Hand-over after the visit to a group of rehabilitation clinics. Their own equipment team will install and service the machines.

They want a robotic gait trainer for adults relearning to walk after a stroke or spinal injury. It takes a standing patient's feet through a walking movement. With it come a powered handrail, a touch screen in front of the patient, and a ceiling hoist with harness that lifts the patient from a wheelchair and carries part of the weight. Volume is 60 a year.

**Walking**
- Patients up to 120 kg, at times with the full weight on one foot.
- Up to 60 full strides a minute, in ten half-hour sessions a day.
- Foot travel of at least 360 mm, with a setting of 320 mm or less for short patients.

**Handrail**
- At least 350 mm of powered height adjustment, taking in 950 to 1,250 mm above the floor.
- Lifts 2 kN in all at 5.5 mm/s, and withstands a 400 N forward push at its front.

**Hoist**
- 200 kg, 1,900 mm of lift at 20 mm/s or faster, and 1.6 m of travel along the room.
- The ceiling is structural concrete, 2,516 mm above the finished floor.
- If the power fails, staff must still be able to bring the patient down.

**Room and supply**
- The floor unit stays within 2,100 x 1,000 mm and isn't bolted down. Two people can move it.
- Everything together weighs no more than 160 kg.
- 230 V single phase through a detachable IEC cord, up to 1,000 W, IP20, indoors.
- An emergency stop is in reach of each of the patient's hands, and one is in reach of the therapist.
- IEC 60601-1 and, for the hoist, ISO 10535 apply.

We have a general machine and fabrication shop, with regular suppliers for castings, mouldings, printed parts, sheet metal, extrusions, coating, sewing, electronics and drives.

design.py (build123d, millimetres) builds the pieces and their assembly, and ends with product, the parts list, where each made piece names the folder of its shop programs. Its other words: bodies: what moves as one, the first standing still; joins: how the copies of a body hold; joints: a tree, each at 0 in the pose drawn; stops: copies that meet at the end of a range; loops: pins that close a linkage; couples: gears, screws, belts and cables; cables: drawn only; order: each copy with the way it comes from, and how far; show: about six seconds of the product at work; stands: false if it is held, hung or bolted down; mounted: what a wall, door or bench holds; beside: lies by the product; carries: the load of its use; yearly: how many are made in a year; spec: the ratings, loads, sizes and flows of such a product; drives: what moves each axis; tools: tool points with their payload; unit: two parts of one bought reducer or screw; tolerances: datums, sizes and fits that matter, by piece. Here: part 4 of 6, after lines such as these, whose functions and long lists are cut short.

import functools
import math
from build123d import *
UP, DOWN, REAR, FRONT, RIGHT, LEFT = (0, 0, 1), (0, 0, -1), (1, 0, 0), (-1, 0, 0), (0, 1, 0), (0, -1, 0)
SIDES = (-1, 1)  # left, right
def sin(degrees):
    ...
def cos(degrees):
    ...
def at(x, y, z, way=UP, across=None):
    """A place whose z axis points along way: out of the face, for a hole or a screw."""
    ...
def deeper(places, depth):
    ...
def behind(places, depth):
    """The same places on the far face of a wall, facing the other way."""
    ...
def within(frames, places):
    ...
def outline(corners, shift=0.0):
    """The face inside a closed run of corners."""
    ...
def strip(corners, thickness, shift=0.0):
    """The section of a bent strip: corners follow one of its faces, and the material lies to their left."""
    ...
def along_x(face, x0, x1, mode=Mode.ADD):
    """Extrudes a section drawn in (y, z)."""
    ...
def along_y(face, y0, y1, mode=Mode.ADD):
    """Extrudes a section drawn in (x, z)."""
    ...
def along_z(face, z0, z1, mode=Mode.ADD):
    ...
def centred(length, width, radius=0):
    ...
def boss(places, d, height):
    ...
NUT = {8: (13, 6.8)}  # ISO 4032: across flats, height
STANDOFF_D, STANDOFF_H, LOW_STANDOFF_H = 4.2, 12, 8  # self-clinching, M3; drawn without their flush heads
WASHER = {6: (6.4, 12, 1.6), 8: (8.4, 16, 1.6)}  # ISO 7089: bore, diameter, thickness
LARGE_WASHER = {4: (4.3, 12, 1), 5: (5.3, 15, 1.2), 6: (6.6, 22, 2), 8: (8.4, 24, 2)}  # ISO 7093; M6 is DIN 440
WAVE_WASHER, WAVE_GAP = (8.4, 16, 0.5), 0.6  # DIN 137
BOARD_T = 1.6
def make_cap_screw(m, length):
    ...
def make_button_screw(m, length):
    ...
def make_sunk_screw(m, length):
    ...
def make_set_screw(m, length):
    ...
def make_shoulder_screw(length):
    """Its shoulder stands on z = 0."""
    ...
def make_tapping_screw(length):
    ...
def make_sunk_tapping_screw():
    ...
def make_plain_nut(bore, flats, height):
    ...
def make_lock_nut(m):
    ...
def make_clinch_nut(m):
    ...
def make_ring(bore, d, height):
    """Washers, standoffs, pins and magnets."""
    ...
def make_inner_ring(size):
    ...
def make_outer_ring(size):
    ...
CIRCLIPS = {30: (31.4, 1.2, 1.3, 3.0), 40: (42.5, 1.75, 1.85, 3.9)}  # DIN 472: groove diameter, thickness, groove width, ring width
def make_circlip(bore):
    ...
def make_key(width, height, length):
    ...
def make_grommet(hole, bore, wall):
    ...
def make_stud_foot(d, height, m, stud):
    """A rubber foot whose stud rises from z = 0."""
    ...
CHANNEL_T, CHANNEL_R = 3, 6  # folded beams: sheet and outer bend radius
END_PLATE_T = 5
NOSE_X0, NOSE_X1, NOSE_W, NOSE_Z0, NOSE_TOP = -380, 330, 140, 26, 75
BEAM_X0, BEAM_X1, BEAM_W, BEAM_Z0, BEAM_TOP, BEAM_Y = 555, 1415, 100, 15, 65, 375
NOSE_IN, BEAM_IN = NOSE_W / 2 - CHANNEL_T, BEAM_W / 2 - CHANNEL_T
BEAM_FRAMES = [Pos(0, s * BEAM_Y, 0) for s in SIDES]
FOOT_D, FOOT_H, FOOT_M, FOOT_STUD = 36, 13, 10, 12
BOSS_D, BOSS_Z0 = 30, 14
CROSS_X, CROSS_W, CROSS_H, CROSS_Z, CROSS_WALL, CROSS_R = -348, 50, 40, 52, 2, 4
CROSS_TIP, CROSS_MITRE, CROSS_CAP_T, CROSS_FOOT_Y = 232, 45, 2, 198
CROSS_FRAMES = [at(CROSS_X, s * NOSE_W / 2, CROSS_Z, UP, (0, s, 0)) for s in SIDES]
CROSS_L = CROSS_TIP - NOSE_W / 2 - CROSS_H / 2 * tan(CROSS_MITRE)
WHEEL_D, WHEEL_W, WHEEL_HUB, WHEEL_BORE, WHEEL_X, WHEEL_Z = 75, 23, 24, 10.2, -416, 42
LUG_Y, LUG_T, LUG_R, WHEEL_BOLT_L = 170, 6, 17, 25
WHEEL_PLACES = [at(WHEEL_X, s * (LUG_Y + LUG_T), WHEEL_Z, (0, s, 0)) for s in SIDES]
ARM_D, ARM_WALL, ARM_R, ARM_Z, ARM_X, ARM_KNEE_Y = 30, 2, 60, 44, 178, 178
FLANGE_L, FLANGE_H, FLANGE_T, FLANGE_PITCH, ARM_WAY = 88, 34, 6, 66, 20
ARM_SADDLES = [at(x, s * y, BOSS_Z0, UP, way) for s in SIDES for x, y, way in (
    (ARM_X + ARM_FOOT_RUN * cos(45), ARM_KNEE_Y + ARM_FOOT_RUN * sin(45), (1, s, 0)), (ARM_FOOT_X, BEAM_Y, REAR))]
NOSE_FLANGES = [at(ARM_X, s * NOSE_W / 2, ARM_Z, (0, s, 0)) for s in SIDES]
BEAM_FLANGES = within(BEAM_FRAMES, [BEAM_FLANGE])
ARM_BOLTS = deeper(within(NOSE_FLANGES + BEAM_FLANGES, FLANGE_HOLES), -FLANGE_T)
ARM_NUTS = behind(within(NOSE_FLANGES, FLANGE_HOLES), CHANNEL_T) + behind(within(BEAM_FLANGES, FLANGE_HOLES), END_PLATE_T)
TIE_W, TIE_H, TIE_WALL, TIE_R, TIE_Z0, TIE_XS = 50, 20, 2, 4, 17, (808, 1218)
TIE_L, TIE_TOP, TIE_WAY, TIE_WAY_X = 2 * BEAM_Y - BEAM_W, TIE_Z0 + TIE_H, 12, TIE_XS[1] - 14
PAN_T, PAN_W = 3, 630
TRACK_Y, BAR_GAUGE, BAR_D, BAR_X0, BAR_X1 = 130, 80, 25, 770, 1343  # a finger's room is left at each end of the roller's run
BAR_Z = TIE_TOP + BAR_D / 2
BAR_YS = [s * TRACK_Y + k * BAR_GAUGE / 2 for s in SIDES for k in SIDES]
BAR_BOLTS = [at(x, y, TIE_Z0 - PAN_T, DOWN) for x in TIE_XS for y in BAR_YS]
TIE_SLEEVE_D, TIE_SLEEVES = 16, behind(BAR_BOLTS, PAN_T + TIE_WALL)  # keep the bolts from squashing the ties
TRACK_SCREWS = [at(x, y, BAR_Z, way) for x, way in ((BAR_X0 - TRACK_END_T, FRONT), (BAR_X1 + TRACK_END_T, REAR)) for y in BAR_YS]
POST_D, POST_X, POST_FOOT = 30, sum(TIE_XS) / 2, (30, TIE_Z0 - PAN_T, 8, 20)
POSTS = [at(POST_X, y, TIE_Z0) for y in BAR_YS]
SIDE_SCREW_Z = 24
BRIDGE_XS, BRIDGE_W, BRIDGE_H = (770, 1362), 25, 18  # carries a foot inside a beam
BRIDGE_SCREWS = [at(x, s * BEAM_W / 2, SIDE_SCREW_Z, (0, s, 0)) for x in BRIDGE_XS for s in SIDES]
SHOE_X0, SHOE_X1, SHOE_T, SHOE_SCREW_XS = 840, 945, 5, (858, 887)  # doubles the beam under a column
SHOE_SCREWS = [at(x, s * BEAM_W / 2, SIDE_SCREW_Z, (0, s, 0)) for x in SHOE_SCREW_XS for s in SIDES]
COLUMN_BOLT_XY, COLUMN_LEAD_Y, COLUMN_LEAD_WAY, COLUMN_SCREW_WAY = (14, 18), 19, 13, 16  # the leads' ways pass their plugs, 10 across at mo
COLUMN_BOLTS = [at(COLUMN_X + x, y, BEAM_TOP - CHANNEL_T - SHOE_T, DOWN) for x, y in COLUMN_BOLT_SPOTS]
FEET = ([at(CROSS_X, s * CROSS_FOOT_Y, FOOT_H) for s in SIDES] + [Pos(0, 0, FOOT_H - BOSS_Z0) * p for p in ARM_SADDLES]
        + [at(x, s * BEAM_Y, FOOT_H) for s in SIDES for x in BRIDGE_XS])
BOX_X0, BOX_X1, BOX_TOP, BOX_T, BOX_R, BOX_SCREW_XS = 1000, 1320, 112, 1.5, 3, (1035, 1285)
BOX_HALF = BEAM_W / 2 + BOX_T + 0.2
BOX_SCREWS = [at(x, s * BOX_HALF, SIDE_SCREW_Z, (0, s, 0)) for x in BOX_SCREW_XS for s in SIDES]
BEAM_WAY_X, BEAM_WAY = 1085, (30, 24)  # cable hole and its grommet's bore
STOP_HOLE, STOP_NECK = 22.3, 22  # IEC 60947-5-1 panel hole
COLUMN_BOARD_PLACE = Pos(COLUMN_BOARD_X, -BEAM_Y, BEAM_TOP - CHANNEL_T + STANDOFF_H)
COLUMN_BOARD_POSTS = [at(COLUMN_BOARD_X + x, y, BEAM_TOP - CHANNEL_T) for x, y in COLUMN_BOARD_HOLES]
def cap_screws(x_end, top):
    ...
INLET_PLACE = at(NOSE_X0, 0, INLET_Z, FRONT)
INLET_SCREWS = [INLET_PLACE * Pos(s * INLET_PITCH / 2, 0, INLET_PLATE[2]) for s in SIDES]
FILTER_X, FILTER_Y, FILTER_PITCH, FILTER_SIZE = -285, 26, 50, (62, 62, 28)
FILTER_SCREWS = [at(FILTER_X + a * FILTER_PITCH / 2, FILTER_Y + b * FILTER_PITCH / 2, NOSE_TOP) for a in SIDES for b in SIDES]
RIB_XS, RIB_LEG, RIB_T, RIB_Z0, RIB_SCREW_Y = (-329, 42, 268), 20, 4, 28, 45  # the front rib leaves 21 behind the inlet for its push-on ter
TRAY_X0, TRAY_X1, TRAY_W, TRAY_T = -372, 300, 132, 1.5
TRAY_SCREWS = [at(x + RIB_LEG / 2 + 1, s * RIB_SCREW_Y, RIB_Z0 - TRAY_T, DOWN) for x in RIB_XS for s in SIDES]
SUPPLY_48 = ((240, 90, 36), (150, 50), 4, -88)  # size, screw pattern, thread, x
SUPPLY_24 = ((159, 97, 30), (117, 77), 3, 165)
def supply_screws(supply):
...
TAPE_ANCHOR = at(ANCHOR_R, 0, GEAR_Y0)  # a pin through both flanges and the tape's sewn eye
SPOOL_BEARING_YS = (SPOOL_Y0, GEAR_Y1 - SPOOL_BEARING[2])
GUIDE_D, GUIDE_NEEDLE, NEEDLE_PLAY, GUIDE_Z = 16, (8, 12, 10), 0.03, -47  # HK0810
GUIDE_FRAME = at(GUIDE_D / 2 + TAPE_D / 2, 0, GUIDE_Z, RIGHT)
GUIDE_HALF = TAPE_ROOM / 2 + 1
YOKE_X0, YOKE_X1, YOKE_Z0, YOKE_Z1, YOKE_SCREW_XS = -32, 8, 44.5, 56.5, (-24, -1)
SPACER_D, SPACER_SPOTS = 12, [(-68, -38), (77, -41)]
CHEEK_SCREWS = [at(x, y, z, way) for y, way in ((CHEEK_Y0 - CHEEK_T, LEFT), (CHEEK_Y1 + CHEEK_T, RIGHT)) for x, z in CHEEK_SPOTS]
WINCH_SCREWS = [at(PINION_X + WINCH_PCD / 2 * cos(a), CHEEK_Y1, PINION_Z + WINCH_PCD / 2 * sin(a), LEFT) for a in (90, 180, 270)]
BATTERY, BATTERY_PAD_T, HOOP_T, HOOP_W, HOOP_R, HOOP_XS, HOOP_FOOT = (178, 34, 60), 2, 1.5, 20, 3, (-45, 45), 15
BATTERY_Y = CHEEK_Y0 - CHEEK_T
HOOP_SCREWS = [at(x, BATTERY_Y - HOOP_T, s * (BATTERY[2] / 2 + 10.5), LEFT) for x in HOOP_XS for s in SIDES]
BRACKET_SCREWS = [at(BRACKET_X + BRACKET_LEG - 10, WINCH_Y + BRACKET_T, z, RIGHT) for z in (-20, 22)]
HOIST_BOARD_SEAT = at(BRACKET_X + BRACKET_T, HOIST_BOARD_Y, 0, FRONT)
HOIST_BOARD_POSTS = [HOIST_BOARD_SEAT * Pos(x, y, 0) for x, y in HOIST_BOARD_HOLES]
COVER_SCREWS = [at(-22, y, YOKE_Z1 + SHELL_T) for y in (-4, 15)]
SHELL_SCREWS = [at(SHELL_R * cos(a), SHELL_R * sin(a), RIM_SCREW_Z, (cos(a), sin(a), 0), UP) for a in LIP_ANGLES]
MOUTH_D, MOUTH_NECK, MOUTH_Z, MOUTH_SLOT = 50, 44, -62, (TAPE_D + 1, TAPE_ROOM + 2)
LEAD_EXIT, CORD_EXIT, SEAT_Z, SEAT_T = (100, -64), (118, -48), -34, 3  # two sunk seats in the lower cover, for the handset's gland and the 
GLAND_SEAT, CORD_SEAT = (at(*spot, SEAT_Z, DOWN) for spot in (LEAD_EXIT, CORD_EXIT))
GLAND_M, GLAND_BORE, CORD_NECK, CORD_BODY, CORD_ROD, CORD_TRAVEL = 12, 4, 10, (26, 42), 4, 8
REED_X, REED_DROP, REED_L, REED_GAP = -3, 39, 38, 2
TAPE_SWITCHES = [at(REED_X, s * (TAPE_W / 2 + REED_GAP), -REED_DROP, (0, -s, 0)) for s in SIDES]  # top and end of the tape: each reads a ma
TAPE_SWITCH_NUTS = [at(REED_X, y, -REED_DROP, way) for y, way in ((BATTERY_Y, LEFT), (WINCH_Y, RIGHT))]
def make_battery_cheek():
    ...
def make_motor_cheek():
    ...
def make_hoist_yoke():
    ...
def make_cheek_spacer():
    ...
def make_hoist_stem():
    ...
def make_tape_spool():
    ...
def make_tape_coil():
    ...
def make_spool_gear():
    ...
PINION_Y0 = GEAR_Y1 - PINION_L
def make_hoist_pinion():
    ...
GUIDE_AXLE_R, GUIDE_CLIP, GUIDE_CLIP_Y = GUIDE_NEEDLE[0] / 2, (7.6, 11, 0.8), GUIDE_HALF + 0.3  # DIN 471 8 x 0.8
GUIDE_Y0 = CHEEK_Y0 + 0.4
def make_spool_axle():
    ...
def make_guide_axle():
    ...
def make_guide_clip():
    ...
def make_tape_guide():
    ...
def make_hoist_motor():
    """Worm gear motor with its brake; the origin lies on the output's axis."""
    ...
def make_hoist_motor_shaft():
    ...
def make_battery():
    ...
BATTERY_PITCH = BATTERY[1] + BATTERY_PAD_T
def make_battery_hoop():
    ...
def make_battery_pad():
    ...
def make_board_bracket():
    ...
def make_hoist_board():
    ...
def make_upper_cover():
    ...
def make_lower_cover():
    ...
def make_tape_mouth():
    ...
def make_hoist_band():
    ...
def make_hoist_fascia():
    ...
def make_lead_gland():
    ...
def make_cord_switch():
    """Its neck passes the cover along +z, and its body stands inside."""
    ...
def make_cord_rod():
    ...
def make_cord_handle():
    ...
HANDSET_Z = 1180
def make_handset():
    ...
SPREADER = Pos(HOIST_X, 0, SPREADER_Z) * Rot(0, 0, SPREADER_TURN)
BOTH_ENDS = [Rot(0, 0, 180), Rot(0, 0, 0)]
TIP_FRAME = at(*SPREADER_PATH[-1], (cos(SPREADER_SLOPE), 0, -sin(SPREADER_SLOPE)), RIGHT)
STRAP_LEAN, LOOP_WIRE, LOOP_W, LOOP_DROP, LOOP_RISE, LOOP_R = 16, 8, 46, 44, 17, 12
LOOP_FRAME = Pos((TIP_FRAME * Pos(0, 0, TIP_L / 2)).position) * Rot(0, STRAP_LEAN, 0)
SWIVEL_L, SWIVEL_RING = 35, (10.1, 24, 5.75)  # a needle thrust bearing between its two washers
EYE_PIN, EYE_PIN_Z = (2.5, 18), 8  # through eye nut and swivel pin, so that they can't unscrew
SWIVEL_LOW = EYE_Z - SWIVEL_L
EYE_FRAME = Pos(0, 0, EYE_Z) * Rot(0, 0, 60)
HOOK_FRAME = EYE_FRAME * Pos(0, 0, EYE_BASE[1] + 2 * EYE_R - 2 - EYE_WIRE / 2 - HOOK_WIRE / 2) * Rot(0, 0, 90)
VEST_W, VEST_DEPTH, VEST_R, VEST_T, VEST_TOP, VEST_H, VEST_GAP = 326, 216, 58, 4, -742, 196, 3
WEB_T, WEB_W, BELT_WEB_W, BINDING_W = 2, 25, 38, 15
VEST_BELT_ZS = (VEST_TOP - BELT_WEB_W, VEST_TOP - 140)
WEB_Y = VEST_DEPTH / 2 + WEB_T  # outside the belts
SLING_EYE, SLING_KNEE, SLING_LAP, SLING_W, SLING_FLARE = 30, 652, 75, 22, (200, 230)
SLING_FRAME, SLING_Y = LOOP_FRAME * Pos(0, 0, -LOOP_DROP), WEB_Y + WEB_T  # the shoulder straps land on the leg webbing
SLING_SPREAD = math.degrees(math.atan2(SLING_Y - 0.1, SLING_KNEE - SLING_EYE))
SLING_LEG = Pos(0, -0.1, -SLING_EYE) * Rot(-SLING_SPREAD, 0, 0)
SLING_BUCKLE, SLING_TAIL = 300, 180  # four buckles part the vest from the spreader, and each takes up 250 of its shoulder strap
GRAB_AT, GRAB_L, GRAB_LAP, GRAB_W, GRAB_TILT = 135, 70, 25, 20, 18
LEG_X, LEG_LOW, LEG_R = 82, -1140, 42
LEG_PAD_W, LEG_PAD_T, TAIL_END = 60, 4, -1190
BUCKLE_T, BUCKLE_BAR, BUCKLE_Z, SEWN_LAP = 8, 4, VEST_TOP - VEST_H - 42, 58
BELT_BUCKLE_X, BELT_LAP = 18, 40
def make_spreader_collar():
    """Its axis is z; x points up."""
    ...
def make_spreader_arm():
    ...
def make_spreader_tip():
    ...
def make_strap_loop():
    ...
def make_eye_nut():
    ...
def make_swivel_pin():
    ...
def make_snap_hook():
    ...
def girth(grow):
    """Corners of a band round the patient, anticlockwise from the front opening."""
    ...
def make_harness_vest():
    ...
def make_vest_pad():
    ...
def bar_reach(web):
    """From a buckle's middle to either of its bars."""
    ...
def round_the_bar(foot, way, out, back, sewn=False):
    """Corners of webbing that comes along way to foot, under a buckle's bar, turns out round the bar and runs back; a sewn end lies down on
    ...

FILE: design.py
def make_harness_belt():
    """Sewn to the vest across the back; its spare end lies round the side, and lets the girth out from 910 to 1240."""
    y, reach, spare = -VEST_DEPTH / 2, bar_reach(BELT_WEB_W), girth(BUCKLE_T)[1:3]
    free = round_the_bar((BELT_BUCKLE_X + reach, y), (-1, 0), (0, -1), 0)[:2] + spare + [(VEST_W / 2 - VEST_R - 5, spare[1][1])]
    with BuildPart() as belt:
        along_z(strip(free[::-1] + girth(0)[1:-1] + round_the_bar((BELT_BUCKLE_X - reach, y), (1, 0), (0, -1), BELT_LAP, sewn=True), -WEB_T), 0, BELT_WEB_W)
    return belt.part


def make_harness_binding():
    with BuildPart() as binding:
        along_z(strip(girth(WEB_T), WEB_T), 0, BINDING_W)
    return binding.part


SLING_DOWN, SLING_OUT = (-sin(SLING_SPREAD), -cos(SLING_SPREAD)), (-cos(SLING_SPREAD), sin(SLING_SPREAD))
SLING_BARS = [tuple((SLING_LEG * Pos(0, 0, s * bar_reach(BELT_WEB_W) - SLING_BUCKLE)).position)[1:] for s in SIDES]  # lower, upper


def make_suspension_strap():
    """It hangs over the wire at the origin, and can be drawn off it; each leg widens and is sewn round a buckle."""
    r, end = LOOP_WIRE / 2, -SLING_KNEE
    leg = round_the_bar(SLING_BARS[1], SLING_DOWN, SLING_OUT, SEWN_LAP, sewn=True)[::-1] + [(-0.1, -SLING_EYE, 8), (-0.1, -18, 10), (-r, -6, 8), (-r, r, r)]
    edge = [(BELT_WEB_W / 2, end), (BELT_WEB_W / 2, -SLING_FLARE[1]), (SLING_W / 2, -SLING_FLARE[0]), (SLING_W / 2, LOOP_WIRE)]
    with BuildPart() as strap:
        along_x(strip(leg + [(-p[0], *p[1:]) for p in leg[::-1]], WEB_T), -BELT_WEB_W / 2, BELT_WEB_W / 2)
        along_y(outline(edge + [(-x, z) for x, z in edge[::-1]]), -2 * WEB_Y, 2 * WEB_Y, Mode.INTERSECT)
    return strap.part


def make_shoulder_strap():
    """Box-stitched on the leg webbing; its free end runs through the buckle and hangs down."""
    rise = [(-SLING_Y, -SLING_KNEE - SLING_LAP), (-SLING_Y, -SLING_KNEE, 20)]
    with BuildPart() as strap:
        along_x(strip(rise + round_the_bar(SLING_BARS[0], [-v for v in SLING_DOWN], SLING_OUT, SLING_TAIL), WEB_T), -BELT_WEB_W / 2, BELT_WEB_W / 2)
    return strap.part


SLING_LEGS = [SLING_FRAME * flip for flip in BOTH_ENDS]
GRAB_FRAMES = [leg * SLING_LEG * Pos(0, -WEB_T, -GRAB_AT) * Rot(0, s * GRAB_TILT, 0) for leg, s in zip(SLING_LEGS, SIDES)]


def make_grab_loop():
    with BuildPart() as loop:
        along_x(strip([(-9, GRAB_L - 50), (-22, GRAB_L, 9), (0, GRAB_L, 9), (0, -GRAB_LAP)], -WEB_T), -GRAB_W / 2, GRAB_W / 2)
    return loop.part


LEG_PATH = [(WEB_Y, BUCKLE_Z - 42, 20), (LEG_R, LEG_LOW + 80, 60), (LEG_R, LEG_LOW, LEG_R)]


def make_leg_strap():
    """It runs from the vest's top down the back, under the crotch and through the leg buckle, where its free end hangs down."""
    bar = BUCKLE_Z - bar_reach(WEB_W)
    loop = [(WEB_Y, VEST_TOP)] + LEG_PATH + [(-p[0], *p[1:]) for p in LEG_PATH[::-1]]
    with BuildPart() as strap:
        along_x(strip(loop + round_the_bar((-WEB_Y, bar), (0, 1), (-1, 0), bar - TAIL_END), WEB_T), -WEB_W / 2, WEB_W / 2)
    return strap.part


def make_leg_pad():
    r, rise = LEG_R + WEB_T, LEG_LOW + LEG_R + 12
    with BuildPart() as pad:
        along_x(strip([(-r, rise), (-r, LEG_LOW - WEB_T, r), (r, LEG_LOW - WEB_T, r), (r, rise)], -LEG_PAD_T), -LEG_PAD_W / 2, LEG_PAD_W / 2)
    return pad.part


def make_front_strap():
    """It runs from the vest's top across both belts, and is sewn round the leg buckle."""
    with BuildPart() as strap:
        along_x(strip([(-WEB_Y, VEST_TOP)] + round_the_bar((-WEB_Y, BUCKLE_Z + bar_reach(WEB_W)), (0, -1), (-1, 0), SEWN_LAP, sewn=True), -WEB_T), -WEB_W / 2, WEB_W / 2)
    return strap.part


def make_buckle(web):
    """Both halves, shut: one has the bar for the sewn end, the other the bar that grips the free end."""
    reach, width, thick = bar_reach(web), web + 6, BUCKLE_T
    with BuildPart() as buckle:
        along_y(centred(width, 2 * reach + BUCKLE_BAR + 1, 2), -thick, 0)
        for s in SIDES:
            along_y(Pos(0, s * reach) * centred(web + 1, 3 * BUCKLE_BAR), -thick, 0, Mode.SUBTRACT)
            along_y(Pos(s * width / 2, 0) * centred(7, 14, 3), -thick, 0, Mode.SUBTRACT)
        boss([at(-web / 2 - 1, -thick / 2, s * reach, REAR) for s in SIDES], BUCKLE_BAR, web + 2)
    return buckle.part


# ---------------------------------------------------------------- places

HOME = Location()
FLIP = Rot(180, 0, 0)
HANDSET_AT = (1364, 0, HANDSET_Z)  # it hangs behind the vest
CORD_HANDLE_AT = (1400, 36, HANDSET_Z)  # the emergency cord hangs behind the handset's lead
FOOT_BOLTS = deeper(FAR_FOOT_BOLTS + NEAR_FOOT_BOLTS, -WALL_T)
END_CAP_SCREWS = cap_screws(NOSE_X1, NOSE_TOP) + within(BEAM_FRAMES, cap_screws(BEAM_X1, BEAM_TOP))
TIE_WAYS = [at(TIE_WAY_X, s * TIE_L / 2, TIE_Z0 + TIE_H / 2, (0, -s, 0)) for s in SIDES]
LEAD_WAYS = within(COLUMN_FRAMES, [Pos(0, s * COLUMN_LEAD_Y, BEAM_TOP) for s in SIDES])
HAND_STOPS = within(HAND_STOP_FRAMES, [HAND_STOP_TOP])
HAND_STOP_SCREWS = deeper(within(HAND_STOP_FRAMES, HAND_STOP_HOLES), -HAND_STOP_SEAT)
BOX_NUTS = behind(within(BEAM_FRAMES, BOX_SCREWS), BOX_HALF - BEAM_IN)
STOP_BUTTON = Pos(BEAM_WAY_X, BEAM_Y, BOX_TOP)
BOARD_POSTS = within(BEAM_FRAMES[:1], COLUMN_BOARD_POSTS) + CONTROL_BOARD_POSTS
BOARD_SCREWS = deeper(BOARD_POSTS, -STANDOFF_H - BOARD_T)
SHAFT_BEARINGS = [SHAFT_FRAME * Pos(0, 0, y) for y in SHAFT_BEARING_YS]

CRANK_SLEEVES = [SHAFT_FRAME * Pos(0, 0, y) for y in (-CRANK_Y, PULLEY_Y1)]
CRANK_SEATS = within(CRANK_FRAMES, [at(0, -CRANK_Y, 0, LEFT, UP)])
CRANK_FACES = deeper(CRANK_SEATS, -CRANK_T)
CRANK_PLUGS = within(CRANK_FACES, [Pos(CRANK_RADII[0], 0, 0)])
PULLEY_FACE = MOTOR_FRAME * Pos(0, 0, PULLEY_Y1 + PULLEY_FLANGE)
PIN_BEARINGS = within(PIN_FRAMES, [Pos(0, 0, PIN_SEAT + k * PIN_BEARING_W) for k in range(2)])
PIN_WASHERS = deeper(PIN_FRAMES, -PIN_SEAT - 2 * PIN_BEARING_W)
ROLLER_BEARINGS = within(ROLLER_FRAMES, [flip * Pos(0, 0, ROLLER_SEAT) for flip in (FLIP, HOME)])
ANKLE_BOLTS = [rod * p for rod, screws in zip(ROD_FRAMES, ANKLE_SCREWS) for p in screws]
PIVOT_SEATS = behind(ANKLE_FRAMES, ANKLE_T)
PIVOT_FRAMES = [ankle * Rot(0, 0, s * STOP_PIN_ANGLE) for ankle, s in zip(ANKLE_FRAMES, SIDES)]  # x toward the stop pin
NUT_TUBE_SCREWS = within(COLUMN_FRAMES, [at(0, 0, BEAM_TOP, DOWN)])
GRIP_ENDS = [at(GRIP_X, s * BEAM_Y, GRIP_Z, REAR) for s in SIDES]
TROLLEY_SIDES = within(within([HOIST], TROLLEY_AXLES), [FLIP, HOME])
SPOOL_BEARINGS = [HOIST * SPOOL_FRAME * Pos(0, 0, y) for y in SPOOL_BEARING_YS]
GUIDE_BEARINGS = [HOIST * GUIDE_FRAME * Pos(0, 0, y) for y in (GUIDE_Y0, GUIDE_HALF - GUIDE_NEEDLE[2])]
PINION_FACE = HOIST * PINION_FRAME * Pos(0, 0, PINION_Y0) * FLIP
HOIST_POSTS = within([HOIST], HOIST_BOARD_POSTS)
SPREADER_ENDS = within([SPREADER], BOTH_ENDS)
LEG_FRAMES = [SPREADER * Pos(s * LEG_X, 0, 0) for s in SIDES]


def placed(piece, places):
    return [place * piece for place in places]


if __name__ == "__main__":
    assembly = Compound(children=[
        # Nose
        HOME * make_nose_beam(),  # Nose beam-1
        Pos(NOSE_X0, 0, 0) * make_nose_plate(),  # Nose plate-1
        *placed(make_nose_rib(), [Pos(x, 0, RIB_Z0) for x in RIB_XS]),  # Nose rib
        *placed(make_cross_bar(), CROSS_FRAMES),  # Cross bar
        *placed(make_cross_cap(), within(CROSS_FRAMES, [at(CROSS_L, 0, 0, (1, 0, 1), (1, 0, -1))])),  # Cross bar cap
        *placed(make_wheel_lug(), [Pos(WHEEL_X, s * (LUG_Y + LUG_T / 2), WHEEL_Z) for s in SIDES]),  # Wheel lug
        *placed(make_foot_boss(), [Pos(CROSS_X, s * CROSS_FOOT_Y, BOSS_Z0) for s in SIDES]),  # Foot boss
        *placed(make_transport_wheel(), deeper(WHEEL_PLACES, (WHEEL_HUB - WHEEL_BOLT_L) / 2)),  # Transport wheel
        *placed(make_shoulder_screw(WHEEL_BOLT_L), WHEEL_PLACES),  # Wheel bolt
        *placed(make_plain_nut(8, *NUT[8]), behind(WHEEL_PLACES, LUG_T)),  # Wheel nut
        *placed(make_clinch_nut(6), behind(FOOT_BOLTS, WALL_T + CHANNEL_T)),  # Clinch nut
        Pos(NOSE_X1, 0, 0) * make_nose_cap(),  # Nose cap-1
        NOSE_WAY * make_grommet(*NOSE_WAY_SIZE, CHANNEL_T),  # Nose grommet-1
        INLET_PLACE * make_power_inlet(),  # Power inlet-1
        *placed(make_button_screw(5, 8), INLET_SCREWS),  # Inlet screw
        Pos(FILTER_X, FILTER_Y, NOSE_TOP - CHANNEL_T) * make_mains_filter(),  # Mains filter-1
        *placed(make_button_screw(5, 10), FILTER_SCREWS),  # Filter screw
        HOME * make_electronics_tray(),  # Electronics tray-1
        *placed(make_button_screw(4, 6), TRAY_SCREWS),  # Tray screw
        Pos(SUPPLY_48[3], 0, RIB_Z0) * make_supply(SUPPLY_48),  # Drive supply-1
        *placed(make_button_screw(4, 6), supply_screws(SUPPLY_48)),  # Drive supply screw
        Pos(SUPPLY_24[3], 0, RIB_Z0) * make_supply(SUPPLY_24),  # Control supply-1
        *placed(make_button_screw(3, 6), supply_screws(SUPPLY_24)),  # Control supply screw
        *placed(make_ring(*TOOTHED_WASHER), FRAME_EARTHS + behind(FRAME_EARTHS, RIB_T)),  # Earth washer
        *placed(make_button_screw(4, 12), [TRAY_EARTH] + deeper(FRAME_EARTHS, -TOOTHED_WASHER[2])),  # Earth stud
        *placed(make_lock_nut(4), behind([TRAY_EARTH], TRAY_T) + behind(FRAME_EARTHS, RIB_T + TOOTHED_WASHER[2])),  # Earth nut
        # Arms and side beams
        *placed(make_frame_arm(), [Pos(0, 0, ARM_Z) * flip for flip in (FLIP, HOME)]),  # Frame arm
        *placed(make_arm_flange(), NOSE_FLANGES + BEAM_FLANGES),  # Arm flange
        *placed(make_arm_saddle(), ARM_SADDLES),  # Arm saddle
        *placed(make_button_screw(8, 25), ARM_BOLTS),  # Arm bolt
        *placed(make_lock_nut(8), ARM_NUTS),  # Arm nut
        *placed(make_grommet(ARM_WAY, ARM_WAY - 4, FLANGE_T + CHANNEL_T), deeper(NOSE_FLANGES, -FLANGE_T)),  # Front arm grommet
        *placed(make_grommet(ARM_WAY, ARM_WAY - 4, FLANGE_T + END_PLATE_T), deeper(BEAM_FLANGES, -FLANGE_T)),  # Rear arm grommet
        *placed(make_side_beam(), BEAM_FRAMES),  # Side beam
        *placed(make_beam_plate(), within(BEAM_FRAMES, [Pos(BEAM_X0, 0, 0)])),  # Beam plate
        *placed(make_cross_tie(), [Pos(x, 0, TIE_Z0 + TIE_H / 2) for x in TIE_XS]),  # Cross tie
        *placed(make_tie_insert(), within(BEAM_FRAMES, [Pos(TIE_XS[0], 0, TIE_Z0 + TIE_H / 2)])),  # Tie insert
        *placed(make_clinch_nut(4), BOX_NUTS),  # Box nut
        *placed(make_foot_bridge(), within(BEAM_FRAMES, [Pos(x, 0, SIDE_SCREW_Z) for x in BRIDGE_XS])),  # Foot bridge
        *placed(make_button_screw(6, 12), within(BEAM_FRAMES, BRIDGE_SCREWS)),  # Bridge screw
        *placed(make_stud_foot(FOOT_D, FOOT_H, FOOT_M, FOOT_STUD), FEET),  # Levelling foot
        *placed(make_column_shoe(), BEAM_FRAMES),  # Column shoe
        *placed(make_button_screw(5, 8), within(BEAM_FRAMES, SHOE_SCREWS)),  # Shoe screw
        *placed(make_beam_cap(), within(BEAM_FRAMES, [Pos(BEAM_X1, 0, 0)])),  # Beam cap
        *placed(make_tapping_screw(9.5), END_CAP_SCREWS),  # End cap screw
        *placed(make_grommet(*BEAM_WAY, CHANNEL_T), within(BEAM_FRAMES, [Pos(BEAM_WAY_X, 0, BEAM_TOP)])),  # Beam grommet
        *placed(make_grommet(TIE_WAY, TIE_WAY - 2, CHANNEL_T), TIE_WAYS),  # Tie grommet
        *placed(make_ring(3, STANDOFF_D, STANDOFF_H), BOARD_POSTS),  # Board standoff
        COLUMN_BOARD_PLACE * make_column_board(),  # Column board-1
        *placed(make_button_screw(3, 6), BOARD_SCREWS),  # Board screw
        BEAM_FRAMES[0] * make_control_box(),  # Control box-1
        BEAM_FRAMES[1] * make_stop_box(),  # Stop box-1
        *placed(make_button_screw(4, 8), within(BEAM_FRAMES, BOX_SCREWS)),  # Box screw
        STOP_BUTTON * make_stop_body(),  # Emergency stop-1
        STOP_BUTTON * make_stop_head(),  # Emergency stop button-1
        STOP_BUTTON * Pos(0, 0, -BOX_T) * FLIP * make_plain_nut(STOP_NECK, 28, 5),  # Stop button nut-1
        STOP_POST * make_stop_post(),  # Stop post-1
        Pos(STOP_POST_X, BEAM_Y, BEAM_TOP) * make_stop_post_foot(),  # Stop post foot-1
        STOP_POST * Pos(0, 0, STOP_POST_TOP) * make_stop_post_cap(),  # Stop post cap-1
        *placed(make_button_screw(6, 20), STOP_POST_BOLTS),  # Stop post bolt
        *placed(make_lock_nut(6), STOP_POST_NUTS),  # Stop post nut
        STOP_POST * Pos(0, 0, BEAM_TOP + STOP_FOOT[2]) * make_grommet(TIE_WAY, TIE_WAY - 2, STOP_FOOT[2] + CHANNEL_T),  # Post grommet-1
        # Tracks
        HOME * make_floor_pan(),  # Floor pan-1
        *placed(make_tie_sleeve(), TIE_SLEEVES),  # Tie sleeve
        *placed(make_track_bar(), [Pos(0, y, BAR_Z) for y in BAR_YS]),  # Track bar
        *placed(make_button_screw(8, 35), BAR_BOLTS),  # Bar bolt
        *placed(make_track_post(), POSTS),  # Track post
        *placed(make_stud_foot(*POST_FOOT), deeper(POSTS, PAN_T)),  # Track foot
        *placed(make_track_end(), [Pos(BAR_X0, s * TRACK_Y, BAR_Z) for s in SIDES]),  # Track end
        *placed(make_track_stop(), [Pos(BAR_X1, s * TRACK_Y, BAR_Z) for s in SIDES]),  # Track stop
        *placed(make_button_screw(8, 16), TRACK_SCREWS),  # Track screw
        # Crank drive
        HOME * make_drive_wall(),  # Drive wall-1
        HOME * make_drive_leg(),  # Drive leg-1
        *placed(make_cap_screw(6, 12), FOOT_BOLTS),  # Wall bolt
        at(0, HUB_Y0, SHAFT_Z, RIGHT) * make_bearing_hub(),  # Bearing hub-1
        *placed(make_button_screw(6, 16), FAR_HUB_BOLTS + NEAR_HUB_BOLTS),  # Hub bolt
        *placed(make_outer_ring("6205"), SHAFT_BEARINGS),  # Main bearing outer
        *placed(make_inner_ring("6205"), SHAFT_BEARINGS),  # Main bearing inner
        SHAFT_FRAME * make_crankshaft(),  # Crankshaft-1
        SHAFT_FRAME * Pos(0, 0, HUB_Y1) * make_pulley_sleeve(),  # Pulley sleeve-1
        SHAFT_FRAME * Pos(SHAFT_D / 2 - SHAFT_KEY_SEAT, 0, SHAFT_KEY_Z) * make_key(*SHAFT_KEY),  # Crankshaft key-1
        SHAFT_FRAME * make_crank_pulley(),  # Crank pulley-1
        *placed(make_crank_sleeve(), CRANK_SLEEVES),  # Crank sleeve
        *placed(make_crank(), CRANK_SEATS),  # Crank
        *placed(make_ring(*LARGE_WASHER[8]), CRANK_FACES),  # Crank washer
        *placed(make_button_screw(8, 20), deeper(CRANK_FACES, -LARGE_WASHER[8][2])),  # Crank bolt with thread lock
        *placed(make_button_screw(PIN_M, CRANK_T), CRANK_PLUGS),  # Stride hole screw
        *placed(make_crank_pin(), PIN_FRAMES),  # Crank pin
        Pos(MOTOR_X, 0, MOTOR_Z) * make_gear_motor(),  # Gear motor-1
        MOTOR_FRAME * make_gear_motor_shaft(),  # Gear motor shaft-1
        *placed(make_ring(*WASHER[6]), MOTOR_BOLTS),  # Motor washer
        *placed(make_button_screw(6, 16), deeper(MOTOR_BOLTS, -WASHER[6][2])),  # Motor bolt
        MOTOR_FRAME * Pos(MOTOR_SHAFT_D / 2 - MOTOR_KEY_SEAT, 0, SHAFT_KEY_Z) * make_key(*MOTOR_KEY),  # Motor key-1
        MOTOR_FRAME * make_motor_pulley(),  # Motor pulley-1
        PULLEY_FACE * make_ring(*LARGE_WASHER[6]),  # Pulley washer-1
        PULLEY_FACE * Pos(0, 0, LARGE_WASHER[6][2]) * make_button_screw(6, 16),  # Pulley screw with thread lock-1
        BELT_FRAME * make_drive_belt(),  # Drive belt-1
        Pos(MOTOR_X, HUB_Y1, TENSIONER_Z) * make_belt_tensioner(),  # Belt tensioner-1
        *placed(make_button_screw(6, 16), TENSIONER_BOLTS),  # Tensioner bolt
        JACK_SCREW * make_cap_screw(6, JACK_L),  # Jack screw with thread lock-1
        SERVO_FRAME * make_servo_drive(),  # Servo drive-1
        *placed(make_button_screw(4, 12), SERVO_SCREWS),  # Servo drive screw
        CONTROL_BOARD_SEAT * Pos(0, 0, STANDOFF_H) * make_control_board(),  # Control board-1
        INDEX_SENSOR * make_barrel_sensor(INDEX_L),  # Index sensor-1
        at(-INDEX_R, HUB_Y1, SHAFT_Z, LEFT) * make_plain_nut(8, 13, 4),  # Sensor nut-1
        *placed(make_long_pillar(), [at(x, -PILLAR_Y, z, RIGHT) for x, z in PILLAR_SPOTS]),  # Long pillar
        *placed(make_short_pillar(), [at(x, WALL_Y1, z, RIGHT) for x, z in PILLAR_SPOTS]),  # Short pillar
        Location(Plane.XZ) * make_left_housing(),  # Left housing-1
        Location(Plane.XZ) * make_right_housing(),  # Right housing-1
        *placed(make_button_screw(5, 12), HOUSING_SCREWS),  # Housing screw
        # Rods and rollers
        ROD_FRAMES[0] * make_left_rod_head(),  # Left rod head-1
        ROD_FRAMES[1] * make_right_rod_head(),  # Right rod head-1
        *placed(make_outer_ring("6203"), PIN_BEARINGS),  # Pin bearing outer
        *placed(make_inner_ring("6203"), PIN_BEARINGS),  # Pin bearing inner
        *placed(make_circlip(PIN_BEARING_D), deeper(PIN_FRAMES, CIRCLIPS[PIN_BEARING_D][1] - PIN_SEAT)),  # Head circlip
        *placed(make_ring(*LARGE_WASHER[8]), PIN_WASHERS),  # Pin washer
        *placed(make_cap_screw(8, 16), deeper(PIN_WASHERS, -LARGE_WASHER[8][2])),  # Pin bolt with thread lock
        *placed(make_rod_tube(), ROD_FRAMES),  # Rod tube
        *placed(make_button_screw(6, 16), within(ROD_FRAMES, HEAD_SCREWS)),  # Head screw
        *placed(make_rod_tail(), ROD_FRAMES),  # Rod tail
        *placed(make_fork_plate(), within(ROD_FRAMES, [Pos(0, s * (FORK_GAP + FORK_T) / 2, 0) for s in SIDES])),  # Fork plate
        *placed(make_button_screw(8, 20), within(ROD_FRAMES, FORK_SCREWS)),  # Fork bolt
        *placed(make_button_screw(8, 20), AXLE_SCREWS),  # Axle bolt
        *placed(make_roller_axle(), deeper(ROLLER_FRAMES, FORK_GAP / 2)),  # Roller axle
        *placed(make_roller_spacer(), deeper(ROLLER_FRAMES, ROLLER_SEAT)),  # Roller spacer
        *placed(make_roller_bush(), ROLLER_BUSHES),  # Roller bush
        *placed(make_roller_keeper(), KEEPER_FRAMES),  # Roller keeper
        *placed(make_track_roller(), ROLLER_FRAMES),  # Track roller
        *placed(make_outer_ring("6002"), ROLLER_BEARINGS),  # Roller bearing outer
        *placed(make_inner_ring("6002"), ROLLER_BEARINGS),  # Roller bearing inner
        # Foot carriers
        *placed(make_crush_sleeve(), within(ROD_FRAMES, CRUSH_SLEEVES)),  # Crush sleeve
        *placed(make_plate_riser(), within(ROD_FRAMES, [Pos(x, 0, ROD_TOP) for x in RISER_XS])),  # Plate riser
        *placed(make_footplate(), ROD_FRAMES),  # Footplate
        *placed(make_button_screw(6, 65), within(ROD_FRAMES, PLATE_BOLTS)),  # Footplate bolt
        *placed(make_lock_nut(6), within(ROD_FRAMES, PLATE_NUTS)),  # Footplate nut
        *placed(make_foot_tread(), ROD_FRAMES),  # Foot tread
        *placed(make_heel_support(), within(ROD_FRAMES, [Pos(HEEL_X, 0, PLATE_TOP)])),  # Heel support
        *placed(make_tapping_screw(13), within(ROD_FRAMES, HEEL_SCREWS)),  # Heel screw
        *placed(make_strap_chafe(), within(ROD_FRAMES, [Pos(x, -PLATE_W / 2, PLATE_TOP) for x, _ in (TOE_STRAP, INSTEP_STRAP)])),  # Strap chafe
        *placed(make_toe_strap(), within(ROD_FRAMES, [Pos(TOE_STRAP[0], 0, PLATE_TOP)])),  # Toe strap
        *placed(make_instep_strap(), within(ROD_FRAMES, [Pos(INSTEP_STRAP[0], 0, PLATE_TOP)])),  # Instep strap
        *placed(make_ring(*LARGE_WASHER[5]), within(ROD_FRAMES, STRAP_SCREWS)),  # Strap washer
        *placed(make_button_screw(5, 16), deeper(within(ROD_FRAMES, STRAP_SCREWS), -LARGE_WASHER[5][2])),  # Strap screw
        *placed(make_lock_nut(5), within(ROD_FRAMES, STRAP_NUTS)),  # Strap nut
        *placed(make_ankle_bracket(), [rod * Pos(0, -s * (PLATE_W + ANKLE_T) / 2, 0) for rod, s in zip(ROD_FRAMES, SIDES)]),  # Ankle bracket
        *placed(make_button_screw(6, 20), ANKLE_BOLTS),  # Ankle bolt
        *placed(make_lock_nut(6), behind(ANKLE_BOLTS, ANKLE_T + PLATE_T)),  # Ankle nut
        *placed(make_ring(0, *STOP_PIN), within(PIVOT_FRAMES, [Pos(STOP_PIN_R, 0, -ANKLE_T)])),  # Strut stop pin
        *placed(make_ring(*FRICTION_RING), ANKLE_FRAMES),  # Friction washer
        *placed(make_shin_strut(), STRUT_FRAMES),  # Shin strut
        *placed(make_ankle_pivot(), deeper(PIVOT_FRAMES, -FRICTION_RING[2] - STRUT_T)),  # Ankle pivot
        *placed(make_ring(*WASHER[8]), PIVOT_SEATS),  # Pivot washer
        *placed(make_ring(*WAVE_WASHER), deeper(PIVOT_SEATS, -WASHER[8][2])),  # Pivot wave washer
        *placed(make_lock_nut(8), deeper(PIVOT_SEATS, -WASHER[8][2] - WAVE_GAP)),  # Pivot nut
        *placed(make_shin_cuff(), CUFF_FRAMES),  # Shin cuff
        *placed(make_button_screw(5, 8), within(CUFF_FRAMES, CUFF_HOLES)),  # Cuff screw
        *placed(make_cuff_liner(), CUFF_FRAMES),  # Cuff liner
        *placed(make_shin_strap(), SHIN_STRAP_FRAMES),  # Shin strap
        *placed(make_ring(*LARGE_WASHER[5]), deeper(SHIN_STRAP_FRAMES, -STRAP_T)),  # Shin strap washer
        *placed(make_button_screw(5, 8), deeper(SHIN_STRAP_FRAMES, -STRAP_T - LARGE_WASHER[5][2])),  # Shin strap screw
        # Columns and handrail
        *placed(make_outer_column(), COLUMN_FRAMES),  # Outer column
        *placed(make_column_base(), deeper(COLUMN_FRAMES, -BEAM_TOP)),  # Column base
        *placed(make_cap_screw(6, 16), within(BEAM_FRAMES, COLUMN_BOLTS)),  # Column bolt
        *placed(make_grommet(COLUMN_LEAD_WAY, COLUMN_LEAD_WAY - 3, CHANNEL_T + SHOE_T), LEAD_WAYS),  # Column grommet
        *placed(make_guide_bush(), deeper(COLUMN_FRAMES, -OUTER_TOP)),  # Guide bush
        *placed(make_nut_tube(), COLUMN_FRAMES),  # Nut tube
        *placed(make_nut_tube_plug(), deeper(COLUMN_FRAMES, -COLUMN_FLOOR)),  # Nut tube plug
        *placed(make_ring(0, *CLOCK_PIN), within(COLUMN_FRAMES, [at(CLOCK_PIN_X, 0, COLUMN_FLOOR + CLOCK_PIN_IN, DOWN)])),  # Nut tube pin
        *placed(make_cap_screw(8, 20), NUT_TUBE_SCREWS),  # Nut tube bolt
        *placed(make_lead_nut(), COLUMN_FRAMES),  # Lead screw nut
        *placed(make_reed_switch(), deeper(COLUMN_FRAMES, -REED_Z)),  # Column limit switch
        *placed(make_lead_screw(), COLUMN_FRAMES),  # Lead screw
        *placed(make_inner_ring("6200"), deeper(COLUMN_FRAMES, -THRUST_BEARING_Z)),  # Spindle bearing inner
        *placed(make_outer_ring("6200"), deeper(COLUMN_FRAMES, -THRUST_BEARING_Z)),  # Spindle bearing outer
        *placed(make_circlip(THRUST_D), deeper(COLUMN_FRAMES, CIRCLIPS[THRUST_D][1] - THRUST_BEARING_Z)),  # Spindle circlip
        *placed(make_thrust_block(), COLUMN_FRAMES),  # Thrust block
        *placed(make_spindle_coupling(), deeper(COLUMN_FRAMES, -COUPLING_Z)),  # Spindle coupling
        *placed(make_set_screw(4, 5), within(COLUMN_FRAMES, COUPLING_SCREWS)),  # Coupling screw with thread lock
        *placed(make_motor_mount(), COLUMN_FRAMES),  # Motor mount
        *placed(make_lift_motor(), deeper(COLUMN_FRAMES, -LIFT_MOTOR_Z)),  # Lift motor
        *placed(make_lift_motor_shaft(), deeper(COLUMN_FRAMES, -LIFT_MOTOR_Z)),  # Lift motor shaft
        *placed(make_button_screw(3, 10), within(COLUMN_FRAMES, LIFT_MOTOR_SCREWS)),  # Lift motor screw
        *placed(make_inner_column(), COLUMN_FRAMES),  # Inner column
        *placed(make_set_screw(5, 6), within(COLUMN_FRAMES, PEG_SCREWS)),  # Locating screw
        *placed(make_lower_glide(), within(COLUMN_FRAMES, LOWER_GLIDES)),  # Lower glide
        *placed(make_ring(0, *MAGNET), deeper(within(COLUMN_FRAMES, LIMIT_MAGNETS), MAGNET[1])),  # Limit magnet
        *placed(make_lead_tie(), deeper(COLUMN_FRAMES, -LEAD_TIE_Z)),  # Lead tie
        *placed(make_column_sleeve(), COLUMN_FRAMES),  # Column sleeve
        *placed(make_button_screw(5, 12), within(COLUMN_FRAMES, SLEEVE_SCREWS)),  # Sleeve screw

        *placed(make_sleeve_cap(), deeper(SLEEVE_FRAMES, -SLEEVE_TOP)),  # Sleeve cap
        *placed(make_handrail_post(), within(SLEEVE_FRAMES, [Pos(s * RAIL_POST_PITCH / 2, 0, RAIL_POST_Z) for s in SIDES])),  # Handrail post
        HOME * make_handrail(),  # Handrail-1
        *placed(make_grip_plug(), GRIP_ENDS),  # Grip plug
        *placed(make_hand_stop(), HAND_STOP_FRAMES),  # Hand stop
        *placed(make_stop_head(), HAND_STOPS),  # Hand stop button
        *placed(make_cap_screw(4, 16), HAND_STOP_SCREWS),  # Hand stop screw
        # Screen pedestal
        PEDESTAL * make_pedestal_base(),  # Pedestal base-1
        *placed(make_stud_foot(*STAND_FOOT), within([PEDESTAL], STAND_FEET)),  # Pedestal foot
        *placed(make_lock_nut(8), deeper(within([PEDESTAL], STAND_FEET), -STAND_T)),  # Pedestal foot nut
        PEDESTAL * STAND_FRONT * make_stud_foot(*STAND_FRONT_FOOT),  # Pedestal front foot-1
        *placed(make_sunk_screw(6, 30), within([PEDESTAL], STAND_SCREWS)),  # Pedestal bolt
        BODY_FRAME * make_pedestal_block(),  # Pedestal block-1
        BODY_FRAME * make_pedestal_front(),  # Pedestal front-1
        BODY_FRAME * make_pedestal_back(),  # Pedestal back-1
        *placed(make_clinch_nut(4), within([BODY_FRAME], behind(HATCH_SCREWS, 2 * BODY_T))),  # Hatch nut
        *placed(make_pedestal_side(), within([BODY_FRAME * Pos(0, BODY_DEPTH / 2, 0)], BOTH_ENDS)),  # Pedestal side
        BODY_FRAME * make_pedestal_insert(),  # Pedestal insert-1
        *placed(make_tapping_screw(9.5), within([BODY_FRAME], INSERT_SCREWS)),  # Insert screw
        BODY_FRAME * make_pedestal_hatch(),  # Pedestal hatch-1
        *placed(make_button_screw(4, 6), within([BODY_FRAME], HATCH_SCREWS)),  # Hatch screw
        BODY_FRAME * Pos(0, BODY_DEPTH, SCREEN_Z) * make_panel_computer(),  # Touch screen-1
        *placed(make_button_screw(4, 8), within([BODY_FRAME], VESA_SCREWS)),  # Screen screw
        BODY_FRAME * JACK * make_power_jack(),  # Power jack-1
        BODY_FRAME * JACK * Pos(0, 0, -BODY_T) * FLIP * make_plain_nut(JACK_D, 15, 3),  # Jack nut-1
        # Ceiling rail and trolley
        *placed(make_ceiling_plate(), [Pos(x, 0, TRACK_Z + TRACK_DECK) for x in CEILING_XS]),  # Ceiling plate
        Pos(0, 0, TRACK_Z) * make_ceiling_rail(),  # Ceiling rail-1
        *placed(make_ring(*WASHER[8]), CEILING_SCREWS),  # Rail washer
        *placed(make_button_screw(8, 16), deeper(CEILING_SCREWS, -WASHER[8][2])),  # Rail bolt
        *placed(make_end_stop(), END_STOPS),  # End stop
        *placed(make_stop_plate(), deeper(END_STOPS, TRACK_ROOF - TRACK_DECK)),  # End stop plate
        *placed(make_cap_screw(8, 50), END_STOP_SCREWS),  # End stop bolt
        *placed(make_stud_foot(*BUFFER), within(END_STOPS, [BUFFER_SEAT * FLIP])),  # Rubber buffer
        HOIST * make_trolley_body(),  # Trolley body-1
        *placed(make_outer_ring("608"), TROLLEY_SIDES),  # Trolley bearing outer
        *placed(make_inner_ring("608"), TROLLEY_SIDES),  # Trolley bearing inner
        *placed(make_ring(0, *TROLLEY_AXLE), deeper(within([HOIST], TROLLEY_AXLES), TROLLEY_AXLE[1] / 2)),  # Trolley axle
        *placed(make_trolley_wheel(), deeper(TROLLEY_SIDES, -TROLLEY_T / 2)),  # Trolley wheel
        # Hoist
        HOIST * make_hoist_stem(),  # Hoist stem-1
        HOIST * STEM_PIN_PLACE * FLIP * make_ring(0, *STEM_PIN),  # Stem pin-1
        HOIST * at(0, 0, YOKE_Z0, DOWN) * make_lock_nut(10),  # Stem nut-1
        HOIST * make_hoist_yoke(),  # Hoist yoke-1
        HOIST * make_battery_cheek(),  # Battery side plate-1
        HOIST * make_motor_cheek(),  # Motor side plate-1
        *placed(make_cheek_spacer(), [HOIST * at(x, CHEEK_Y0, z, RIGHT) for x, z in SPACER_SPOTS]),  # Side plate spacer
        *placed(make_button_screw(5, 12), within([HOIST], CHEEK_SCREWS)),  # Side plate screw
        HOIST * SPOOL_FRAME * make_spool_axle(),  # Spool axle-1
        *placed(make_inner_ring("6804"), SPOOL_BEARINGS),  # Spool bearing inner
        *placed(make_outer_ring("6804"), SPOOL_BEARINGS),  # Spool bearing outer
        HOIST * SPOOL_FRAME * make_tape_spool(),  # Tape spool-1
        HOIST * SPOOL_FRAME * TAPE_ANCHOR * FLIP * make_ring(0, *ANCHOR_PIN),  # Tape anchor pin-1
        HOIST * SPOOL_FRAME * make_tape_coil(),  # Lifting tape-1
        HOIST * SPOOL_FRAME * make_spool_gear(),  # Spool gear-1
        *placed(make_sunk_screw(4, 14), within([HOIST * SPOOL_FRAME], GEAR_SCREWS)),  # Gear screw
        HOIST * Pos(PINION_X, 0, PINION_Z) * make_hoist_motor(),  # Hoist motor-1
        HOIST * PINION_FRAME * make_hoist_motor_shaft(),  # Hoist motor shaft-1
        *placed(make_button_screw(5, 12), within([HOIST], WINCH_SCREWS)),  # Hoist motor screw
        HOIST * PINION_FRAME * make_hoist_pinion(),  # Hoist pinion-1
        PINION_FACE * make_ring(*LARGE_WASHER[4]),  # Pinion washer-1
        PINION_FACE * Pos(0, 0, LARGE_WASHER[4][2]) * make_button_screw(4, 10),  # Pinion screw with thread lock-1
        HOIST * GUIDE_FRAME * make_guide_axle(),  # Guide axle-1
        HOIST * GUIDE_FRAME * make_tape_guide(),  # Tape guide roller-1
        *placed(make_ring(GUIDE_NEEDLE[0] + NEEDLE_PLAY, *GUIDE_NEEDLE[1:]), GUIDE_BEARINGS),  # Guide bearing
        HOIST * GUIDE_FRAME * Pos(0, 0, GUIDE_CLIP_Y + 0.05) * make_guide_clip(),  # Guide circlip-1
        HOIST * TAPE_SWITCHES[0] * make_barrel_sensor(REED_L),  # Top limit switch-1
        HOIST * TAPE_SWITCHES[1] * make_barrel_sensor(REED_L),  # Tape end switch-1
        *placed(make_plain_nut(8, 13, 4), within([HOIST], TAPE_SWITCH_NUTS)),  # Switch nut
        *placed(make_battery_pad(), [HOIST * Pos(0, BATTERY_Y - k * BATTERY_PITCH, 0) for k in range(2)]),  # Battery pad
        *placed(make_battery(), [HOIST * Pos(0, BATTERY_Y - BATTERY_PAD_T - k * BATTERY_PITCH, 0) for k in range(2)]),  # Battery
        *placed(make_battery_hoop(), [HOIST * Pos(x, BATTERY_Y, 0) for x in HOOP_XS]),  # Battery hoop
        *placed(make_button_screw(4, 6), within([HOIST], HOOP_SCREWS)),  # Hoop screw with thread lock
        HOIST * make_board_bracket(),  # Board bracket-1
        *placed(make_button_screw(4, 6), within([HOIST], BRACKET_SCREWS)),  # Bracket screw with thread lock
        *placed(make_ring(3, STANDOFF_D, LOW_STANDOFF_H), HOIST_POSTS),  # Hoist standoff
        HOIST * HOIST_BOARD_SEAT * Pos(0, 0, LOW_STANDOFF_H) * make_hoist_board(),  # Hoist board-1
        *placed(make_button_screw(3, 6), deeper(HOIST_POSTS, -LOW_STANDOFF_H - BOARD_T)),  # Hoist board screw
        HOIST * make_upper_cover(),  # Upper cover-1
        *placed(make_cap_screw(4, 10), within([HOIST], COVER_SCREWS)),  # Cover screw
        HOIST * make_lower_cover(),  # Lower cover-1
        *placed(make_sunk_tapping_screw(), within([HOIST], SHELL_SCREWS)),  # Rim screw
        HOIST * Pos(0, 0, MOUTH_Z) * make_tape_mouth(),  # Tape mouth-1
        HOIST * make_hoist_band(),  # Bumper band-1
        HOIST * make_hoist_fascia(),  # Hoist fascia-1
        HOIST * GLAND_SEAT * make_lead_gland(),  # Lead gland-1
        HOIST * behind([GLAND_SEAT], SEAT_T)[0] * make_plain_nut(GLAND_M, 17, 5),  # Gland nut-1
        Pos(HANDSET_AT) * make_handset(),  # Handset-1
        HOIST * CORD_SEAT * make_cord_switch(),  # Cord switch-1
        HOIST * CORD_SEAT * make_cord_rod(),  # Cord switch rod-1
        HOIST * CORD_SEAT * make_plain_nut(CORD_NECK, 13, 3),  # Cord switch nut-1
        Pos(CORD_HANDLE_AT) * make_cord_handle(),  # Cord handle-1
        # Spreader and harness
        SPREADER * HOOK_FRAME * make_snap_hook(),  # Snap hook-1
        SPREADER * EYE_FRAME * make_eye_nut(),  # Eye nut-1
        SPREADER * EYE_FRAME * FLIP * make_swivel_pin(),  # Swivel pin-1
        SPREADER * EYE_FRAME * at(0, -EYE_PIN[1] / 2, EYE_PIN_Z, RIGHT) * make_ring(0, *EYE_PIN),  # Eye nut pin-1
        SPREADER * Pos(0, 0, SWIVEL_LOW) * make_ring(*SWIVEL_RING),  # Swivel bearing-1
        SPREADER * at(0, 0, 0, REAR, UP) * make_spreader_collar(),  # Spreader hub-1
        *placed(make_spreader_arm(), SPREADER_ENDS),  # Spreader arm
        *placed(make_spreader_tip(), within(SPREADER_ENDS, [TIP_FRAME])),  # Spreader tip
        *placed(make_strap_loop(), within(SPREADER_ENDS, [LOOP_FRAME])),  # Strap loop
        *placed(make_suspension_strap(), within(SPREADER_ENDS, [SLING_FRAME])),  # Suspension strap
        *placed(make_buckle(BELT_WEB_W), within(within(SPREADER_ENDS, SLING_LEGS), [SLING_LEG * Pos(0, 0, -SLING_BUCKLE)])),  # Suspension buckle
        *placed(make_shoulder_strap(), within(SPREADER_ENDS, SLING_LEGS)),  # Shoulder strap
        *placed(make_grab_loop(), within(SPREADER_ENDS, GRAB_FRAMES)),  # Grab loop
        SPREADER * Pos(0, 0, VEST_TOP) * make_harness_vest(),  # Harness vest-1
        SPREADER * Pos(0, 0, VEST_TOP) * make_vest_pad(),  # Vest pad-1
        *placed(make_harness_belt(), [SPREADER * Pos(0, 0, z) for z in VEST_BELT_ZS]),  # Harness belt
        SPREADER * Pos(0, 0, VEST_TOP - VEST_H) * make_harness_binding(),  # Harness binding-1
        *placed(make_leg_strap(), LEG_FRAMES),  # Leg strap
        *placed(make_leg_pad(), LEG_FRAMES),  # Leg pad
        *placed(make_front_strap(), LEG_FRAMES),  # Front strap
        *placed(make_buckle(BELT_WEB_W), [SPREADER * Pos(BELT_BUCKLE_X, -VEST_DEPTH / 2, z + BELT_WEB_W / 2) * Rot(0, 90, 0) for z in VEST_BELT_ZS]),  # Belt buckle
        *placed(make_buckle(WEB_W), within(LEG_FRAMES, [Pos(0, -WEB_Y, BUCKLE_Z)])),  # Leg buckle
    ])


# ---------------------------------------------------------------- pieces

STEEL, STRONG, SHEET, BRIGHT = "mild steel S235", "structural steel S355", "steel DC01", "free-cutting steel 11SMnPb30"
ALUMINIUM, STAINLESS = "aluminium 6061-T6", "stainless steel 304"
BLUE, BLACK = "#3f82bd paint", "black paint"
MADE = [
    (STEEL, BLUE, ["Nose beam", "Nose plate", "Nose rib", "Cross bar", "Cross bar cap", "Wheel lug", "Foot boss", "Frame arm", "Arm saddle", "Side beam", "Beam plate",
                   "Cross tie", "Tie insert", "Rod tube", "Fork plate", "Column sleeve", "Sleeve cap", "Pedestal base", "Pedestal block",
                   "Stop post", "Stop post foot", "Stop post cap"]),
    (STRONG, BLUE, ["Arm flange", "Ankle bracket", "Footplate"]),
    (SHEET, BLUE, ["Control box", "Stop box", "Pedestal front", "Pedestal back", "Pedestal side", "Pedestal hatch"]),
    (STRONG, BLACK, ["Outer column", "Inner column", "Handrail"]),
    (STEEL, BLACK, ["Column base", "Handrail post"]),
    (STAINLESS, BLACK, ["Spreader arm", "Spreader tip"]),
    (STEEL, "#4a4a44 paint", ["Floor pan"]),
    (STEEL, "zinc steel", ["Column shoe", "Drive wall", "Drive leg", "Nut tube", "Nut tube plug", "Ceiling plate", "End stop plate", "Battery side plate", "Motor side plate", "Hoist yoke", "Trolley body"]),
    (SHEET, "zinc steel", ["Battery hoop", "Board bracket"]),
    ("galvanised steel DX51D", "zinc steel", ["Electronics tray"]),
    (BRIGHT, "zinc steel", ["Track post", "Tie sleeve", "Crank sleeve", "Pulley sleeve", "Roller bush", "Roller spacer", "Crush sleeve", "Ankle pivot", "Spindle coupling", "Tape guide roller"]),
    (BRIGHT, "blackened steel", ["Roller axle"]),
    ("hardened shaft steel", "steel", ["Guide axle"]),
    ("steel C45", "blackened steel", ["Crankshaft", "Spool axle", "Tape spool"]),
    ("alloy steel 42CrMo4", "blackened steel", ["Crank pin", "Hoist stem"]),  # quenched and tempered bar
    ("case-hardening steel 16MnCr5", "blackened steel", ["Spool gear", "Hoist pinion"]),
    ("steel C45", "nickel", ["Crank"]),
    (STAINLESS, "stainless steel", ["Track bar", "Track end", "Track stop", "Spreader hub", "Strap loop"]),
    (ALUMINIUM, "aluminium", ["Foot bridge", "Bearing hub", "Belt tensioner", "Long pillar", "Short pillar", "Thrust block", "Motor mount", "End stop", "Side plate spacer"]),
    (ALUMINIUM, BLUE, ["Left rod head", "Right rod head", "Rod tail", "Plate riser", "Shin strut"]),
    ("aluminium 6063-T6", "aluminium", ["Ceiling rail"]),
    ("acetal (POM)", "#d6b01e plastic", ["Track roller"]),
    ("acetal (POM)", "black plastic", ["Lower glide", "Trolley wheel"]),
    ("ABS", "white plastic", ["Left housing", "Right housing"]),
    ("ABS", "black plastic", ["Shin cuff", "Hoist fascia"]),
    ("PA12", "#d6b01e plastic", ["Roller keeper"]),
    ("PA12", "white plastic", ["Upper cover", "Lower cover"]),
    ("PA12", "black plastic", ["Nose cap", "Beam cap", "Heel support", "Guide bush", "Pedestal insert", "Tape mouth"]),
    ("rubber", "black rubber", ["Foot tread", "Bumper band"]),
    ("foam", "black foam", ["Cuff liner", "Battery pad", "Vest pad"]),
    ("fabric", "#2f7fe0 fabric", ["Harness vest", "Leg pad"]),
    ("fabric", "black fabric", ["Toe strap", "Instep strap", "Shin strap", "Suspension strap", "Shoulder strap", "Harness belt", "Harness binding", "Leg strap", "Front strap"]),
    ("fabric", "#a01820 fabric", ["Grab loop"]),
    ("FR4", "green plastic", ["Control board", "Column board", "Hoist board"]),
]
# Besides the screws named so, medium thread lock holds every screw in a tapped hole of the drive, rods, columns, hoist and rail
# (none that touches ABS), the crank pins, the wheel nuts and the lead screw nuts on their tubes.
STANDARD = {
    "ISO7380 M3x6": ["Control supply screw", "Board screw", "Hoist board screw"],
    "ISO7380 M3x10": ["Lift motor screw"],
    "ISO7380 M4x6": ["Tray screw", "Drive supply screw", "Hatch screw", "Hoop screw with thread lock", "Bracket screw with thread lock"],
    "ISO7380 M4x8": ["Box screw", "Screen screw"],
    "ISO7380 M4x10": ["Pinion screw with thread lock"],
    "ISO7380 M4x12": ["Earth stud", "Servo drive screw"],
    "ISO7380 M5x8": ["Inlet screw", "Shoe screw", "Cuff screw", "Shin strap screw"],
    "ISO7380 M5x10": ["Filter screw"],
    "ISO7380 M5x12": ["Housing screw", "Side plate screw", "Hoist motor screw", "Sleeve screw"],
    "ISO7380 M5x16": ["Strap screw"],
    "ISO7380 M6x12": ["Bridge screw"],
    "ISO7380 M6x16": ["Hub bolt", "Motor bolt", "Pulley screw with thread lock", "Tensioner bolt", "Head screw"],
    "ISO7380 M6x20": ["Ankle bolt", "Stop post bolt"],
    "ISO7380 M6x65": ["Footplate bolt"],
    "ISO7380 M8x16": ["Track screw", "Rail bolt"],
    "ISO7380 M8x20": ["Crank bolt with thread lock", "Fork bolt", "Axle bolt"],
    "ISO7380 M8x25": ["Arm bolt"],
    "ISO7380 M8x35": ["Bar bolt"],
    f"ISO7380 M{PIN_M}x{CRANK_T}": ["Stride hole screw"],
    "ISO4762 M4x10": ["Cover screw"],
    "ISO4762 M4x16": ["Hand stop screw"],
    "ISO4762 M6x12": ["Wall bolt"],
    "ISO4762 M6x16": ["Column bolt"],
    f"ISO4762 M6x{JACK_L}": ["Jack screw with thread lock"],
    "ISO4762 M8x16": ["Pin bolt with thread lock"],
    "ISO4762 M8x20": ["Nut tube bolt"],
    "ISO4762 M8x50": ["End stop bolt"],
    "ISO10642 M4x14": ["Gear screw"],
    "ISO10642 M6x30": ["Pedestal bolt"],
    "ISO4026 M4x5": ["Coupling screw with thread lock"],
    "ISO4026 M5x6": ["Locating screw"],
    "TAPPING 2.9x9.5": ["End cap screw", "Insert screw"],
    "TAPPING 2.9x13": ["Heel screw"],
    "WOOD 3x12": ["Rim screw"],
    "ISO10511 M4": ["Earth nut"],
    "ISO7040 M5": ["Strap nut"],
    "ISO7040 M6": ["Footplate nut", "Ankle nut", "Stop post nut"],
    "ISO4032 M8": ["Wheel nut"],
    "ISO7040 M8": ["Arm nut", "Pivot nut", "Pedestal foot nut"],
    "ISO7040 M10": ["Stem nut"],
    "ISO4035 M8x1": ["Sensor nut", "Switch nut"],
    "ISO7089 M6": ["Motor washer"],
    "ISO7089 M8": ["Pivot washer", "Rail washer"],
    "DIN137 M8": ["Pivot wave washer"],
    "CLINCH M4": ["Box nut", "Hatch nut"],
    "CLINCH M6": ["Clinch nut"],
    f"STANDOFF M3x{STANDOFF_H}": ["Board standoff"],
    f"STANDOFF M3x{LOW_STANDOFF_H}": ["Hoist standoff"],
    "ISO2338 3x14": ["Stem pin"],
    "ISO2338 5x45": ["Tape anchor pin"],
    "ISO2338 8x36": ["Trolley axle"],
    "MAGNET 6x3": ["Limit magnet"],
    **{f"BEARING {size}": [f"{use} bearing inner", f"{use} bearing outer"]
       for size, use in {"6205": "Main", "6203": "Pin", "6002": "Roller", "6200": "Spindle", "6804": "Spool"}.items()},
}
